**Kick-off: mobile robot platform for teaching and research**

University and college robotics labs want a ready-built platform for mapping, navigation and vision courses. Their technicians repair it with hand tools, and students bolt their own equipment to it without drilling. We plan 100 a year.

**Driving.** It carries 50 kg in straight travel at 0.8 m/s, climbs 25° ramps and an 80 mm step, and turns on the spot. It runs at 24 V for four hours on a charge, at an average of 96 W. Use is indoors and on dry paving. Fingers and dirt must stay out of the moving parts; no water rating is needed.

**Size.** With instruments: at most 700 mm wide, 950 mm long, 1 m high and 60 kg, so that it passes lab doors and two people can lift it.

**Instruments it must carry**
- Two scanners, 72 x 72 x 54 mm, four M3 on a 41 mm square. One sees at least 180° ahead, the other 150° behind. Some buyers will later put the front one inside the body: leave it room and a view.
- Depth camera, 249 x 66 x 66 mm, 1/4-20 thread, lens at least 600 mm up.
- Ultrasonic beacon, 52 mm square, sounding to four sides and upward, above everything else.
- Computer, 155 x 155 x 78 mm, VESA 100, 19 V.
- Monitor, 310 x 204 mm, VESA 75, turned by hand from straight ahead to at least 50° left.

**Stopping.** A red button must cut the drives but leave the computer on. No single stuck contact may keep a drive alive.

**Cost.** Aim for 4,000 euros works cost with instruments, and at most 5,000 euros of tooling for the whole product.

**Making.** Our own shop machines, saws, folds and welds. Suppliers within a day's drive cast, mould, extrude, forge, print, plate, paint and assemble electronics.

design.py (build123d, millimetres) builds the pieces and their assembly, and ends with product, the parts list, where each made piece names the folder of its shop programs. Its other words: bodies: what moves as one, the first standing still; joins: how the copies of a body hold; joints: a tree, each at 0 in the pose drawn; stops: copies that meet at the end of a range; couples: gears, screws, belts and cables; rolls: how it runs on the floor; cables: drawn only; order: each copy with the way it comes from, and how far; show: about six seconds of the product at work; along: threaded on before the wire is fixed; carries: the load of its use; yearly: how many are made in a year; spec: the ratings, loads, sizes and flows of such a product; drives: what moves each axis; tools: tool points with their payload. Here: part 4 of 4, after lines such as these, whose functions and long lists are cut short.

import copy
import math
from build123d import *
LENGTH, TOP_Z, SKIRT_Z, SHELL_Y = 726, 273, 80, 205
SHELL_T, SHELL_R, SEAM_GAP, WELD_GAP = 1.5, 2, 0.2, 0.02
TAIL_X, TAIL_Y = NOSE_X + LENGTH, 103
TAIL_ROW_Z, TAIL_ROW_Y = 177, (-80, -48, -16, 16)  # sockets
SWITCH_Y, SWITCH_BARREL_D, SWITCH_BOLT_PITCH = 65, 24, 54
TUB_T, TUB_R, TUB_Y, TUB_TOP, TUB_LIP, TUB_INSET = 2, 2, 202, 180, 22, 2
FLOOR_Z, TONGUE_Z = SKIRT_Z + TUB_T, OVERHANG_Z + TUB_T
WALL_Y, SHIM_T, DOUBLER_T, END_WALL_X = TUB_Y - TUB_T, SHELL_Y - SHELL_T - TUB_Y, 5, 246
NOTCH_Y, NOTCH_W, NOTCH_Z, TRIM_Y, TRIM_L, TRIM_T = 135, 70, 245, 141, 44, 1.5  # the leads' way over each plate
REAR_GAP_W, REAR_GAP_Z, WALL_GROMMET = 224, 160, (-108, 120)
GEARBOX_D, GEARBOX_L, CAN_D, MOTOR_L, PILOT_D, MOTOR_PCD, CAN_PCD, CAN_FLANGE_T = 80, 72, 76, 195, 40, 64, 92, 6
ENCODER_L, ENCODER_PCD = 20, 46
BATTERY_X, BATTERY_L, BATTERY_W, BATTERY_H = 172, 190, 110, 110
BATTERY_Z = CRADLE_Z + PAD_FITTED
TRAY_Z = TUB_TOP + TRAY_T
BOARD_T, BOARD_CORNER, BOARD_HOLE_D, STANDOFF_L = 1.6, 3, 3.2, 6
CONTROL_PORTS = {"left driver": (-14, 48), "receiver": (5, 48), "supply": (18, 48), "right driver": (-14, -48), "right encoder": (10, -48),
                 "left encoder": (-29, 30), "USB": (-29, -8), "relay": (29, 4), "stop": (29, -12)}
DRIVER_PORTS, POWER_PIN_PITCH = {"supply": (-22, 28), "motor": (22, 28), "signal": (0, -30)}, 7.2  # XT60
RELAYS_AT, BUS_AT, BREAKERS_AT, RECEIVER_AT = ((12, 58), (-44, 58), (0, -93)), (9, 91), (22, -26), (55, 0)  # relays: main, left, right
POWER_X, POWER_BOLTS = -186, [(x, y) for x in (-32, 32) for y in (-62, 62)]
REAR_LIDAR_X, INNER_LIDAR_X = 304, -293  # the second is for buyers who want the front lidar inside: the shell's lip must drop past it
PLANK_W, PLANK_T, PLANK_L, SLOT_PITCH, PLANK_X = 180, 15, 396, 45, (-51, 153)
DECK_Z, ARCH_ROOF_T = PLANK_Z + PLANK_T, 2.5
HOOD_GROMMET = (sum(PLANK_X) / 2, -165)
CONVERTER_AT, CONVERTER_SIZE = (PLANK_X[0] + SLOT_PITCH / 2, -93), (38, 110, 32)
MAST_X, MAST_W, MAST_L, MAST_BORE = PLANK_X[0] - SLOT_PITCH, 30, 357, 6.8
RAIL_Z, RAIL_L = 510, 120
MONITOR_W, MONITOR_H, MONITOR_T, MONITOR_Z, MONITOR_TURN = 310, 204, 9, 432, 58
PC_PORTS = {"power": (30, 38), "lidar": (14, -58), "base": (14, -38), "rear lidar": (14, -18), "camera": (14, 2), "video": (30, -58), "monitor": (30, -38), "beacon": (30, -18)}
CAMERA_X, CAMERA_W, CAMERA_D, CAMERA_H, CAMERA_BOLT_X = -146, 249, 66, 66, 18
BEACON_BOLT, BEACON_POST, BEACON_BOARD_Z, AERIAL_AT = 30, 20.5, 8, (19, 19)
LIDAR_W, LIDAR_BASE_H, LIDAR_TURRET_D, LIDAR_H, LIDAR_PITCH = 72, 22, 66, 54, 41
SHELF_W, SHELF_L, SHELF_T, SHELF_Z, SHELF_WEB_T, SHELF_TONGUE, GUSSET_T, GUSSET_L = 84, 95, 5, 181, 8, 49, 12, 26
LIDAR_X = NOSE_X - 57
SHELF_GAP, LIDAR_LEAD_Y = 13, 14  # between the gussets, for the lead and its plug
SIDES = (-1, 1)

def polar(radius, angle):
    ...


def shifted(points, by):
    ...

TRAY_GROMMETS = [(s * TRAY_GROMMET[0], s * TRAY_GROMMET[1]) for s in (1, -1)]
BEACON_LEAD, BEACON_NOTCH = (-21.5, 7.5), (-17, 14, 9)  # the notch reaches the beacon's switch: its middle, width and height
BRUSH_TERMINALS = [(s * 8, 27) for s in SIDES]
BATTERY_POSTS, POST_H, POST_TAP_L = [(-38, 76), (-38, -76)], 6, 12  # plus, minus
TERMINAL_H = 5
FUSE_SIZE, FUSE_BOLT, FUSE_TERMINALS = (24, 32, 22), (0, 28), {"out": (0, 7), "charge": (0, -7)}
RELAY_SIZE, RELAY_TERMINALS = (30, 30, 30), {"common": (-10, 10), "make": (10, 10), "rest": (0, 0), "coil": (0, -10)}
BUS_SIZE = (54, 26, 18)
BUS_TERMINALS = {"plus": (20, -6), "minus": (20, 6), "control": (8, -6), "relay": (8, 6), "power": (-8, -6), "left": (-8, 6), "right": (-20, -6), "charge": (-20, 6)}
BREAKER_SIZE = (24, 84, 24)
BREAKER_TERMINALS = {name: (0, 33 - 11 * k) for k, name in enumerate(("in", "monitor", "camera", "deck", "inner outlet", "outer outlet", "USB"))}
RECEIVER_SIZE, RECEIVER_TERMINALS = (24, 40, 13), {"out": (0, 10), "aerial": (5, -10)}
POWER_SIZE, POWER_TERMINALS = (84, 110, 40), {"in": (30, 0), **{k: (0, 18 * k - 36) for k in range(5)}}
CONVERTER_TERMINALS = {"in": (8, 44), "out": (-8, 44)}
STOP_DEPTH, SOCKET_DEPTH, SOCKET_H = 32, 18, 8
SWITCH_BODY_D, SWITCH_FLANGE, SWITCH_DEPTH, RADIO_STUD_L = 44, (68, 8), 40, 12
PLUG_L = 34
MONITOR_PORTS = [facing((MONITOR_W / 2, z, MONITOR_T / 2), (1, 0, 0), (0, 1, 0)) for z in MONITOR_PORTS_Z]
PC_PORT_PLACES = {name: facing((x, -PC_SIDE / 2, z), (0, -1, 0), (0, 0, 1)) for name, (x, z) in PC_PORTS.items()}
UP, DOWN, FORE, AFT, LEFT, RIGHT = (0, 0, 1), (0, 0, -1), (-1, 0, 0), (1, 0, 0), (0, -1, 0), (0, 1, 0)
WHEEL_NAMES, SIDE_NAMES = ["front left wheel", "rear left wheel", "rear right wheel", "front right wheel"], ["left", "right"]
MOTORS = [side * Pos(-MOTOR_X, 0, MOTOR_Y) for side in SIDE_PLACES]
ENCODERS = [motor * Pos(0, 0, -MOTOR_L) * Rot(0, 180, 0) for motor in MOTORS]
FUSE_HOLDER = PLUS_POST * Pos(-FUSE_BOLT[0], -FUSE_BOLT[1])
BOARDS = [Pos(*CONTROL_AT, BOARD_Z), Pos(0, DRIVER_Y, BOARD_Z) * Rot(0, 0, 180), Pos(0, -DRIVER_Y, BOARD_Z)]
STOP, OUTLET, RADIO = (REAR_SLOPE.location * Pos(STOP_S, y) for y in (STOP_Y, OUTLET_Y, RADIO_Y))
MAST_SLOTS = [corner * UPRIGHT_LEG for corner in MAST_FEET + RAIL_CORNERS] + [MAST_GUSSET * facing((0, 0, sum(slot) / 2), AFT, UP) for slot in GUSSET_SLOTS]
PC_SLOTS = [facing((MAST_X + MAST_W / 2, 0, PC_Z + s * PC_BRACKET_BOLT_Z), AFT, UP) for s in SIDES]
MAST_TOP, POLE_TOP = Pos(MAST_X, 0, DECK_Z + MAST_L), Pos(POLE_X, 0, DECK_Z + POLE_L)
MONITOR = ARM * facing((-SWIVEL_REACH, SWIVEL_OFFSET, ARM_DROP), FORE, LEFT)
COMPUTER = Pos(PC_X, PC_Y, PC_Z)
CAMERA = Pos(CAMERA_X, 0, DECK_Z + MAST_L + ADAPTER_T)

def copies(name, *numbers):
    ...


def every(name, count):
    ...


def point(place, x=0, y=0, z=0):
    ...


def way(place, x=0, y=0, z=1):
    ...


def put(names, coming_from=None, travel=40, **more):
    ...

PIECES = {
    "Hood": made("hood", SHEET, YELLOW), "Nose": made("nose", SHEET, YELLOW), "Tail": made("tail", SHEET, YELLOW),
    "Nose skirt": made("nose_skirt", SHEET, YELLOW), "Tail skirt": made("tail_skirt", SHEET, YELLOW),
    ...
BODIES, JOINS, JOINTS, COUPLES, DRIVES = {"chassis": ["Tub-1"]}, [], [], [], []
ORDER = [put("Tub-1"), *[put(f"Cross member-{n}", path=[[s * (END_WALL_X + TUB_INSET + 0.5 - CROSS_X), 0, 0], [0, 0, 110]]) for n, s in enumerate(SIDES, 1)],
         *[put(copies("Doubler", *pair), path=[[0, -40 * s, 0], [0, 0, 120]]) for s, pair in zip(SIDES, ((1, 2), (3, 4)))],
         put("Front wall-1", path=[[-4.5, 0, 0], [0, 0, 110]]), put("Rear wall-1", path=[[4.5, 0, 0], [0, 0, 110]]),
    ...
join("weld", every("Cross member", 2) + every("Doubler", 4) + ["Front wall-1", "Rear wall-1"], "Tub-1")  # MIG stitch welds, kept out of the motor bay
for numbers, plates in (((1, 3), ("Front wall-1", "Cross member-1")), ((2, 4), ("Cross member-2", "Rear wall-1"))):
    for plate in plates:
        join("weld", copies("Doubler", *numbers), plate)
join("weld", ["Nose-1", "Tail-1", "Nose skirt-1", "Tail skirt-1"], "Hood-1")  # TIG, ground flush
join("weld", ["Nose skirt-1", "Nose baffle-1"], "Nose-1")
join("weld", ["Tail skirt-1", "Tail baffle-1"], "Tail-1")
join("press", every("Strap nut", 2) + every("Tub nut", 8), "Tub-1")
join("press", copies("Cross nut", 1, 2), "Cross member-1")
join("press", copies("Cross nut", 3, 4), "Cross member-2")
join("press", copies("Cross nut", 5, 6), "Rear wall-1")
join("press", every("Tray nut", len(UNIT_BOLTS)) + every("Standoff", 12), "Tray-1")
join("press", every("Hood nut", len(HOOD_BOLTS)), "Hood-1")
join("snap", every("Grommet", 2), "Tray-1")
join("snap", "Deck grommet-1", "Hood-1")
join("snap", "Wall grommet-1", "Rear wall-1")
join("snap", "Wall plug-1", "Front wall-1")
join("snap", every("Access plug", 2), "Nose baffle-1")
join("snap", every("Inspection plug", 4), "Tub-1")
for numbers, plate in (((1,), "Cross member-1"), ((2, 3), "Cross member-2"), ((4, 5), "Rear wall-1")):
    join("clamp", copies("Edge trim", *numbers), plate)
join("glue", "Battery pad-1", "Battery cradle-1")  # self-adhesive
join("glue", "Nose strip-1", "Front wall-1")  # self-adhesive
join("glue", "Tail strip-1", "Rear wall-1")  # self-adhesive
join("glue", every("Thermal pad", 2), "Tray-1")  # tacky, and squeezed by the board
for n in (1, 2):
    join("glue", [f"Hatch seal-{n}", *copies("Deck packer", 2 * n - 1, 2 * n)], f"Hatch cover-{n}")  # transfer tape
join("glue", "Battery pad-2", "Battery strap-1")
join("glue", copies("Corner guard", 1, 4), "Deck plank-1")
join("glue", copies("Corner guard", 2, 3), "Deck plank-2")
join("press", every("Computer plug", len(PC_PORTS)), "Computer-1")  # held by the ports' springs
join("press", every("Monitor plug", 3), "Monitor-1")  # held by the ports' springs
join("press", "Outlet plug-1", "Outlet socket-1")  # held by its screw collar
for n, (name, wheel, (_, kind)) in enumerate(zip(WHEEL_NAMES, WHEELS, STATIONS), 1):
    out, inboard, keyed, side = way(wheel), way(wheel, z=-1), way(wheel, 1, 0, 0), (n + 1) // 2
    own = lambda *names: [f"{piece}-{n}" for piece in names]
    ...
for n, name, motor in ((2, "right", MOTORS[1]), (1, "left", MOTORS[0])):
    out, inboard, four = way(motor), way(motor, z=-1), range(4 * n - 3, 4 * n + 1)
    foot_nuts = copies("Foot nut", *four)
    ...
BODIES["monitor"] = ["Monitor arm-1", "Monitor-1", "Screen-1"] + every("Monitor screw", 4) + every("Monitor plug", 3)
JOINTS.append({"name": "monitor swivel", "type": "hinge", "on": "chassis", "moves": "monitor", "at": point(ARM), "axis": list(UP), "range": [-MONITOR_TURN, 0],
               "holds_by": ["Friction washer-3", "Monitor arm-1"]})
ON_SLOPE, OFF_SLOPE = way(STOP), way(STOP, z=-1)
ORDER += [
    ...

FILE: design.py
    {"group": "front mast", "steps": [
        put("Front mast-1"), put(every("Mast nut", len(MAST_SLOTS + PC_SLOTS) + 1), UP, MAST_L),
        put(copies("Corner bracket", 1, 3, 4), LEFT), put(copies("Mast screw", 1, 3, 4), LEFT), put("Corner bracket-2", RIGHT), put("Mast screw-2", RIGHT),
        put("Mast gusset-1", AFT), put(copies("Mast screw", 5, 6), AFT, 70),
        put("Camera adapter-1", UP), put("Adapter washer-1", LEFT), put("Adapter screw-1", LEFT), put("Depth camera-1", UP), put("Tripod screw-1", DOWN),
        put("Computer bracket-1", AFT, 60), put(every("Bracket screw", 2), AFT, 80)]},
    put("@front mast", UP, 60), put("Deck slot screw-1", UP), put("Deck slot screw-2", UP), put("Deck slot screw-7", path=[[0, 0, 70], [60, 0, 0]]),
    {"group": "rail", "steps": [put("Cross rail-1"), put(copies("Rail nut", 3, 4, 5, 6), LEFT, RAIL_L + 10)]}, put("@rail", LEFT, 100), put("Corner screw-3", UP), put("Corner screw-4", DOWN),
    put(["Computer-1", "Computer panel-1"], AFT, 60), put(every("Computer screw", 4), FORE, 130), put(every("Aerial", 2), LEFT),
    {"group": "monitor", "steps": [put(["Monitor-1", "Screen-1"]), put("Monitor arm-1", way(MONITOR, z=-1)), put(every("Monitor screw", 4), way(MONITOR, z=-1), 100)]},
    put(copies("Friction washer", 1, 2), LEFT, 80), put("@monitor", way(MONITOR), 150),
    *[put(pair, path=[[0, 0, -190], [0, -160, 0]]) for pair in (copies("Friction washer", 3, 4), every("Wave washer", 2), every("Swivel bush", 2), every("Swivel screw", 2))],
    put("Beacon base-1", UP), put("Pole screw-1", UP), put("Beacon-1", UP), put(every("Beacon screw", 2), UP, 70), put("Beacon cap-1", UP, 60), put(every("Cap screw", 4), DOWN),
    put(every("Computer plug", len(PC_PORTS)), LEFT), put(every("Monitor plug", 3), way(MONITOR, 1, 0, 0)), put("Outlet plug-1", ON_SLOPE),
]


def listed(vector):
    return [round(v, 3) for v in vector]


def laid(d, finish, *corners):
    """A lead of the harness: straight runs, with a bend of 3.3 diameters at each corner."""
    corners = [Vector(p) for p in corners]
    ways = [(b - a).normalized() for a, b in zip(corners, corners[1:])]
    through = [(corners[0], ways[0])]
    for corner, before, after in zip(corners[1:], ways, ways[1:]):
        setback = 3.3 * d * math.tan(math.radians(before.get_angle(after) / 2))
        through += [(corner - before * setback, before), (corner + after * setback, after)]
    return {"d": d, "finish": finish, "through": [["chassis", listed(p), listed(w)] for p, w in through + [(corners[-1], ways[-1])]]}


def loose(d, start, points, end, swivelling=0):
    """A lead that hangs in loops from one plug to another; its last points may go with the monitor."""
    points = [Vector(p) for p in (start[0], *points, end[0])]
    ways = [Vector(start[1])] + [(b - a).normalized() + (c - b).normalized() for a, b, c in zip(points, points[1:], points[2:])] + [-Vector(end[1])]
    bodies = ["chassis"] * (len(points) - swivelling) + ["monitor"] * swivelling
    return {"d": d, "finish": SHEATH, "through": [[body, listed(p), listed(w.normalized())] for body, p, w in zip(bodies, points, ways)]}


def rise(terminal, z):
    """From a terminal straight up to a level."""
    return [terminal, (terminal[0], terminal[1], z)]


def fall(terminal, z):
    return rise(terminal, z)[::-1]


def arch(d, finish, start, end, z, *by):
    return laid(d, finish, *rise(start, z), *[(x, y, z) for x, y in by], *fall(end, z))


def terminals(unit_at, z, size, places):
    return {name: (unit_at[0] + x, unit_at[1] + y, z + size[2] + TERMINAL_H) for name, (x, y) in places.items()}


def lane(d, y, *xs):
    """Points of a lead that lies on the edge trims, beside the battery and well above the chains."""
    return [(x, y, NOTCH_Z + TRIM_T + d / 2) for x in xs]


def from_tail(y, depth, d, lane_y, turn_x):
    """From the back of the switch or a socket in the tail, outboard and up into its lane."""
    return [(TAIL_X - depth, y, TAIL_ROW_Z), (turn_x + 20, y, TAIL_ROW_Z), (turn_x, lane_y, 200), *lane(d, lane_y, END_WALL_X + 15)]


def plug_tail(place):
    return point(place, z=PLUG_L), way(place)


RED, BLUE, GREY, SHEATH = "red rubber", "blue rubber", "grey rubber", "black rubber"
MINUS = (BATTERY_X + BATTERY_POSTS[1][0], BATTERY_POSTS[1][1], BATTERY_Z + BATTERY_H + POST_H)
FUSE = {name: point(FUSE_HOLDER, x, y, FUSE_SIZE[2] + TERMINAL_H) for name, (x, y) in FUSE_TERMINALS.items()}
RELAY, *MOTOR_RELAYS = (terminals(relay_at, TRAY_Z, RELAY_SIZE, RELAY_TERMINALS) for relay_at in RELAYS_AT)
BUS, RECEIVER = terminals(BUS_AT, TRAY_Z, BUS_SIZE, BUS_TERMINALS), terminals(RECEIVER_AT, TRAY_Z, RECEIVER_SIZE, RECEIVER_TERMINALS)
BREAKERS = terminals(BREAKERS_AT, TRAY_Z, BREAKER_SIZE, BREAKER_TERMINALS)
POWER, CONVERTER = terminals((POWER_X, 0), FLOOR_Z, POWER_SIZE, POWER_TERMINALS), terminals(CONVERTER_AT, DECK_Z, CONVERTER_SIZE, CONVERTER_TERMINALS)
CONTROL = {name: point(BOARDS[0], x, y, BOARD_T) for name, (x, y) in CONTROL_PORTS.items()}
PC_PLUGS = {name: plug_tail(COMPUTER * port) for name, port in PC_PORT_PLACES.items()}
MONITOR_PLUGS = [plug_tail(MONITOR * port) for port in MONITOR_PORTS]
RISERS = shifted([polar(2.6, -135 + 90 * k) for k in range(4)], HOOD_GROMMET)
ABOVE_DECK = [((x, y, TOP_Z), UP) for x, y in RISERS]


def driver_pin(side, port, pin=0):
    x, y = DRIVER_PORTS[port]
    return point(BOARDS[side + 1], x + pin * POWER_PIN_PITCH / 2, y, BOARD_T)


def shared(terminal, side):
    """One of two leads that are crimped in the same terminal."""
    return terminal[0] + 2 * side, *terminal[1:]


def spliced(inside, outside):
    return outside | {"through": inside["through"][:-1] + outside["through"]}


# Rails
#   24 V battery, 16 Ah, 50 A (100 A for 10 s): 80 A fuse on its post, 100 A main switch, 100 A distribution block; 10 mm2. The loads take 40.5 A rated, 70.5 A peak.
#     The charger (29.2 V, 5 A) comes in by the 7.5 A fuse.
#   24 V drives, 2 x 15 A (30 A peak): 60 A outlet of the block, main relay, driver boards; 6 mm2 to the relay and 4 mm2 on, XT60 plugs.
#   24 V control, 0.5 A: 3 A outlet to the control board, which makes 5 V (1 A: encoders, receiver) and 3.3 V.
#   24 V stop line: from the control board through the stop button's two closed contacts, bridged in series at the button, to all three relay coils, and to each driver's gate supply and precharge resistors.
#   12 V, 20 A: 15 A outlet, power unit (24 V, 10 A in), breaker block; 2.5 mm2. Its breakers: top outlet 15 A (1.5 mm2), two tail outlets 10 A (1 mm2),
#     depth camera 3 A (takes 1.3), USB socket 2 A (takes 1), monitor 2 A (takes 0.7).
#   19 V, 5 A: converter on the deck, fed from the top outlet (9.5 A at most), to the computer.
# Loads and inputs
#   Left and right motor: each its own H-bridge (driver board), which measures the motor's current both ways and shuts its gates off above 30 A, driving or braking.
#     One lead of each runs through a motor relay, whose rest contact shorts the winding.
#   Left and right encoder: timer inputs of the control board, four cores through the tray's grommet.
#   Stop button: it drops the main relay and both motor relays, and takes the gates' supply away; any one of the three cuts a drive.
#     The control board switches the coils' low side. It reads each driver's rail, closes the relays only when the precharge has brought it within 1.5 V of the battery
#     (30 A of inrush), and finds a welded contact by a rail that stays up.
#   Receiver: 5 V and serial input of the control board (three cores), and a coaxial lead to the aerial outside. Control board, both lidars, depth camera and beacon: USB ports of the computer.
#   It parks on its motors and has no holding brake: stopped or switched off with 50 kg aboard, it rolls down 15 degrees at 0.06 m/s. There is no fan but the computer's own.
CABLES = [
    laid(6, RED, *from_tail(SWITCH_Y - 9, SHELL_T + SWITCH_DEPTH, 6, 130, 282), *lane(6, 130, FUSE["out"][0]), *fall(FUSE["out"], 253)),
    laid(6, RED, *from_tail(SWITCH_Y + 9, SHELL_T + SWITCH_DEPTH, 6, 152, 292), *lane(6, 152, 62), *fall(BUS["plus"], 250)),
    arch(6, SHEATH, MINUS, BUS["minus"], 228, (88, -72), (88, 97)),
    laid(2.5, RED, *from_tail(TAIL_ROW_Y[3] - 3, SOCKET_DEPTH, 2.5, 122, 266), *lane(2.5, 122, 152), (152, FUSE["charge"][1], 244), *fall(FUSE["charge"], 244)),
    laid(2.5, SHEATH, *from_tail(TAIL_ROW_Y[3] + 3, SOCKET_DEPTH, 2.5, 140, 272), *lane(2.5, 140, 90), (70, 140, 238), *fall(BUS["charge"], 238)),
    laid(2.5, SHEATH, point(RADIO, z=-RADIO_STUD_L), point(RADIO, z=-RADIO_STUD_L - 12), (226, 116, 236), (128, 122, 236), *lane(2.5, 122, 112, 80), *fall(RECEIVER["aerial"], 240)),
    arch(4.5, RED, BUS["relay"], RELAY["common"], 233),
    arch(3.8, RED, shared(RELAY["make"], -1), driver_pin(0, "supply", 1), 230),
    arch(3.8, RED, shared(RELAY["make"], 1), driver_pin(1, "supply", 1), 240, (20, 48), (-16, -91)),
    arch(3.8, SHEATH, BUS["left"], driver_pin(0, "supply", -1), 218),
    arch(3.8, SHEATH, BUS["right"], driver_pin(1, "supply", -1), 242, (-16, -25)),
    laid(6, GREY, *rise(BUS["power"], 221), (-70, 30, 244), *fall(POWER["in"], 215)),
    laid(7, GREY, *rise(POWER[1], 236), *fall(BREAKERS["in"], 236)),
    arch(3, GREY, BUS["control"], CONTROL["supply"], 220),
    arch(4, GREY, CONTROL["left driver"], driver_pin(0, "signal"), 208, (-68, 40), (-68, 178)),
    arch(4, GREY, CONTROL["right driver"], driver_pin(1, "signal"), 208, (-56, -178)),
    arch(4, GREY, CONTROL["receiver"], RECEIVER["out"], 214, (0, 38)),
    arch(2.5, GREY, CONTROL["relay"], shared(RELAY["coil"], 1), 226),
    arch(2.5, GREY, shared(RELAY["coil"], -1), shared(MOTOR_RELAYS[0]["coil"], 1), 226),
    arch(2.5, GREY, shared(MOTOR_RELAYS[0]["coil"], -1), MOTOR_RELAYS[1]["coil"], 226, (-12, -83)),
    laid(3, GREY, *rise(CONTROL["stop"], 200), (13, -57, 212), *lane(3, -122, 92, 140), (228, -122, 222), point(STOP, z=-STOP_DEPTH - 13), point(STOP, z=-STOP_DEPTH)),
    laid(6, GREY, *rise(BREAKERS["deck"], 250), *lane(6, -130, 76, 150), (232, -130, 202), point(OUTLET, z=-SOCKET_DEPTH - 42), point(OUTLET, z=-SOCKET_DEPTH)),
    *[laid(d, GREY, *from_tail(TAIL_ROW_Y[k], SOCKET_DEPTH, d, y, turn_x), *lane(d, y, x), *fall(BREAKERS[name], z))
      for name, k, d, y, turn_x, x, z in (("inner outlet", 2, 5, -138, 276, 60, 249), ("outer outlet", 1, 5, -146, 285, 44, 249), ("USB", 0, 3, -153, 293, 28, 238))],
]
for side, (motor, encoder, contacts, (x, y)) in enumerate(zip(MOTORS, ENCODERS, MOTOR_RELAYS, TRAY_GROMMETS)):
    outward = math.copysign(1, y)
    for pin, finish, (brush_x, brush_y), from_motor, to_driver, (z, driver_z) in zip(SIDES, (RED, BLUE), BRUSH_TERMINALS[::-1], (contacts["common"], shared(contacts["rest"], -1)),
                                                                         (contacts["make"], shared(contacts["rest"], 1)), ((230, 239), (235, 230))):
        brush, hole = point(motor, brush_x, brush_y, -MOTOR_L - 2), (x - outward * pin * 2.5, y + outward * 3.2)
        CABLES += [laid(3.8, finish, brush, (brush[0], hole[1], brush[2]), (*hole, TUB_TOP - 6), (*hole, z), *fall(from_motor, z)),
                   arch(3.8, finish, to_driver, driver_pin(side, "motor", pin), driver_z)]
    CABLES.append(arch(3, GREY, point(encoder, 0, 23, ENCODER_L / 2), CONTROL[f"{SIDE_NAMES[side]} encoder"], 220))
CABLES += [
    spliced(laid(3.5, SHEATH, *rise(CONTROL["USB"], 236), (20, -182, 236), *fall(ABOVE_DECK[0][0], 236)),
            loose(3.5, ABOVE_DECK[0], [(52, -171, 305), (66, -158, 345), (48, -150, 388), (0, -172, 420), (-22, -160, 450)], PC_PLUGS["base"])),
    spliced(laid(3.5, SHEATH, (REAR_LIDAR_X - LIDAR_W / 2, -20, TONGUE_Z + 12), (END_WALL_X + 9, -20, TONGUE_Z + 12), (END_WALL_X + 14, *WALL_GROMMET), (END_WALL_X - 24, *WALL_GROMMET),
                 (END_WALL_X - 24, WALL_GROMMET[0], 185), *lane(3.5, -160, 150, 90), (70, -184, 248), *fall(ABOVE_DECK[1][0], 248)),
            loose(3.5, ABOVE_DECK[1], [(62, -169, 299), (90, -174, 324), (80, -166, 358), (55, -160, 392), (-5, -180, 436), (-22, -164, 468)], PC_PLUGS["rear lidar"])),
    spliced(laid(3.5, SHEATH, *rise(BREAKERS["camera"], 229), (59, -82, 221), (68, -140, 234), *fall(ABOVE_DECK[2][0], 236)),
            loose(3.5, ABOVE_DECK[2], [(54, -160, 305), (58, -148, 352), (35, -120, 388), (-35, 5, 398), (-66, 27, 435), (-70, 27, 560), (-68, 27, 640), (-62, 28, 678)], (point(CAMERA, CAMERA_D, 28, 38), AFT))),
    loose(4, PC_PLUGS["camera"], [(-36, -160, 488), (-46, -158, 440), (-46, -110, 404), (-52, -5, 402), (-72, 21, 438), (-74, 21, 560), (-70, 21, 640), (-61, 20, 676)], (point(CAMERA, CAMERA_D, 20, 38), AFT)),
    loose(6, (point(OUTLET, -13, 0, 22), way(OUTLET, -1, 0, 0)), [(236, -54, 308), (190, -36, 326), (131, -14, 350), (60, -22, 366), (2, -40, 368)], (CONVERTER["in"], UP)),  # tied to the rear mast, clear of the deck
    loose(4, (CONVERTER["out"], UP), [(-42, -75, 356), (-55, -150, 390), (-62, -165, 480), (-45, -166, 522), (-14, -158, 531)], PC_PLUGS["power"]),
    loose(3.5, ((LIDAR_X + LIDAR_W / 2, LIDAR_LEAD_Y, SHELF_Z - 16), (1, 0, 1.5)),
          [(-370, 14, 180), (-373, 13, 205), (-374, 16, 238), (-383, 33, 272), (-374, 44, 293), (-344, 42, 293), (-314, 45, 286), (-299, 54, 311), (-274, 55, 330), (-237, 45, 326),
           (-190, 15, 304), (-130, -45, 296), (-80, -125, 310), (-48, -168, 370), (-26, -166, 422)], PC_PLUGS["lidar"]),
    loose(3.5, (point(POLE_TOP, *BEACON_LEAD, BEACON_BOARD_Z), DOWN),
          [(108, 10, 788), (101, 8, 768), (109, -8, 736), (120, -16, 700), (139, -15, 668), (146, 4, 640), (143, 16, 600), (145, 14, 545), (147, -12, 512), (143, -66, 487), (151, -100, 444), (136, -120, 411),
           (100, -135, 394), (55, -143, 400), (14, -172, 436), (-4, -162, 470)], PC_PLUGS["beacon"]),
    # The monitor's three leads have slack for its whole swivel.
    loose(6, PC_PLUGS["video"], [(10, -160, 441), (50, -170, 450), (86, -188, 455), (128, -225, 458), (161, -260, 440), (162, -285, 402), (123, -295, 366), (61, -275, 350)], MONITOR_PLUGS[2], 2),
    loose(3, PC_PLUGS["monitor"], [(0, -160, 456), (12, -180, 476), (22, -168, 500), (34, -148, 490), (42, -158, 468), (52, -185, 459), (60, -208, 443), (52, -235, 419), (40, -254, 386), (26, -251, 370)], MONITOR_PLUGS[1], 2),
    spliced(laid(3, SHEATH, *rise(BREAKERS["monitor"], 231), (68, -57, 218), (68, -100, 219), *fall(ABOVE_DECK[3][0], 236)),
            loose(3, ABOVE_DECK[3], [(46, -158, 304), (36, -125, 324), (16, -85, 352), (26, -62, 376), (46, -84, 366), (36, -135, 345), (32, -188, 352), (44, -232, 376), (30, -250, 385)], MONITOR_PLUGS[0], 2)),
]

product = {
    "name": "Four-wheel skid-steered research robot",
    "yearly": 100,
    "pieces": PIECES,
    "bodies": BODIES,
    "joins": JOINS,
    "joints": JOINTS,
    "stops": [{"joint": "monitor swivel", "at": end, "between": ["Monitor arm-1", "Swivel bush-2"]} for end in (-MONITOR_TURN, 0)],
    "couples": COUPLES,
    "drives": DRIVES,
    "rolls": {"along": list(FORE), "wheels": [[name, f"Tyre-{n}"] for n, name in enumerate(WHEEL_NAMES, 1)], "driven_by": WHEEL_NAMES[0]},
    "tools": [{"on": "Deck plank-2", "at": [sum(PLANK_X) / 2, 0, DECK_Z], "payload_kg": 50}],  # centred on the deck, it tips the robot only beyond 31 degrees
    "carries": [{"on": every("Deck plank", 2), "newtons": 490}],
    "cables": CABLES,
    "order": ORDER,
    "show": [{"move": {"monitor swivel": -MONITOR_TURN}, "seconds": 1},
             {"move": {"left drive": 640, "right drive": 640}, "seconds": 2.2},
             {"move": {"left drive": 0, "right drive": 0}, "seconds": 2.2},
             {"move": {"monitor swivel": 0}, "seconds": 1}],
    "spec": {"grams": 46000, "volts": 24, "watts": 96, "run_hours": 4},
}
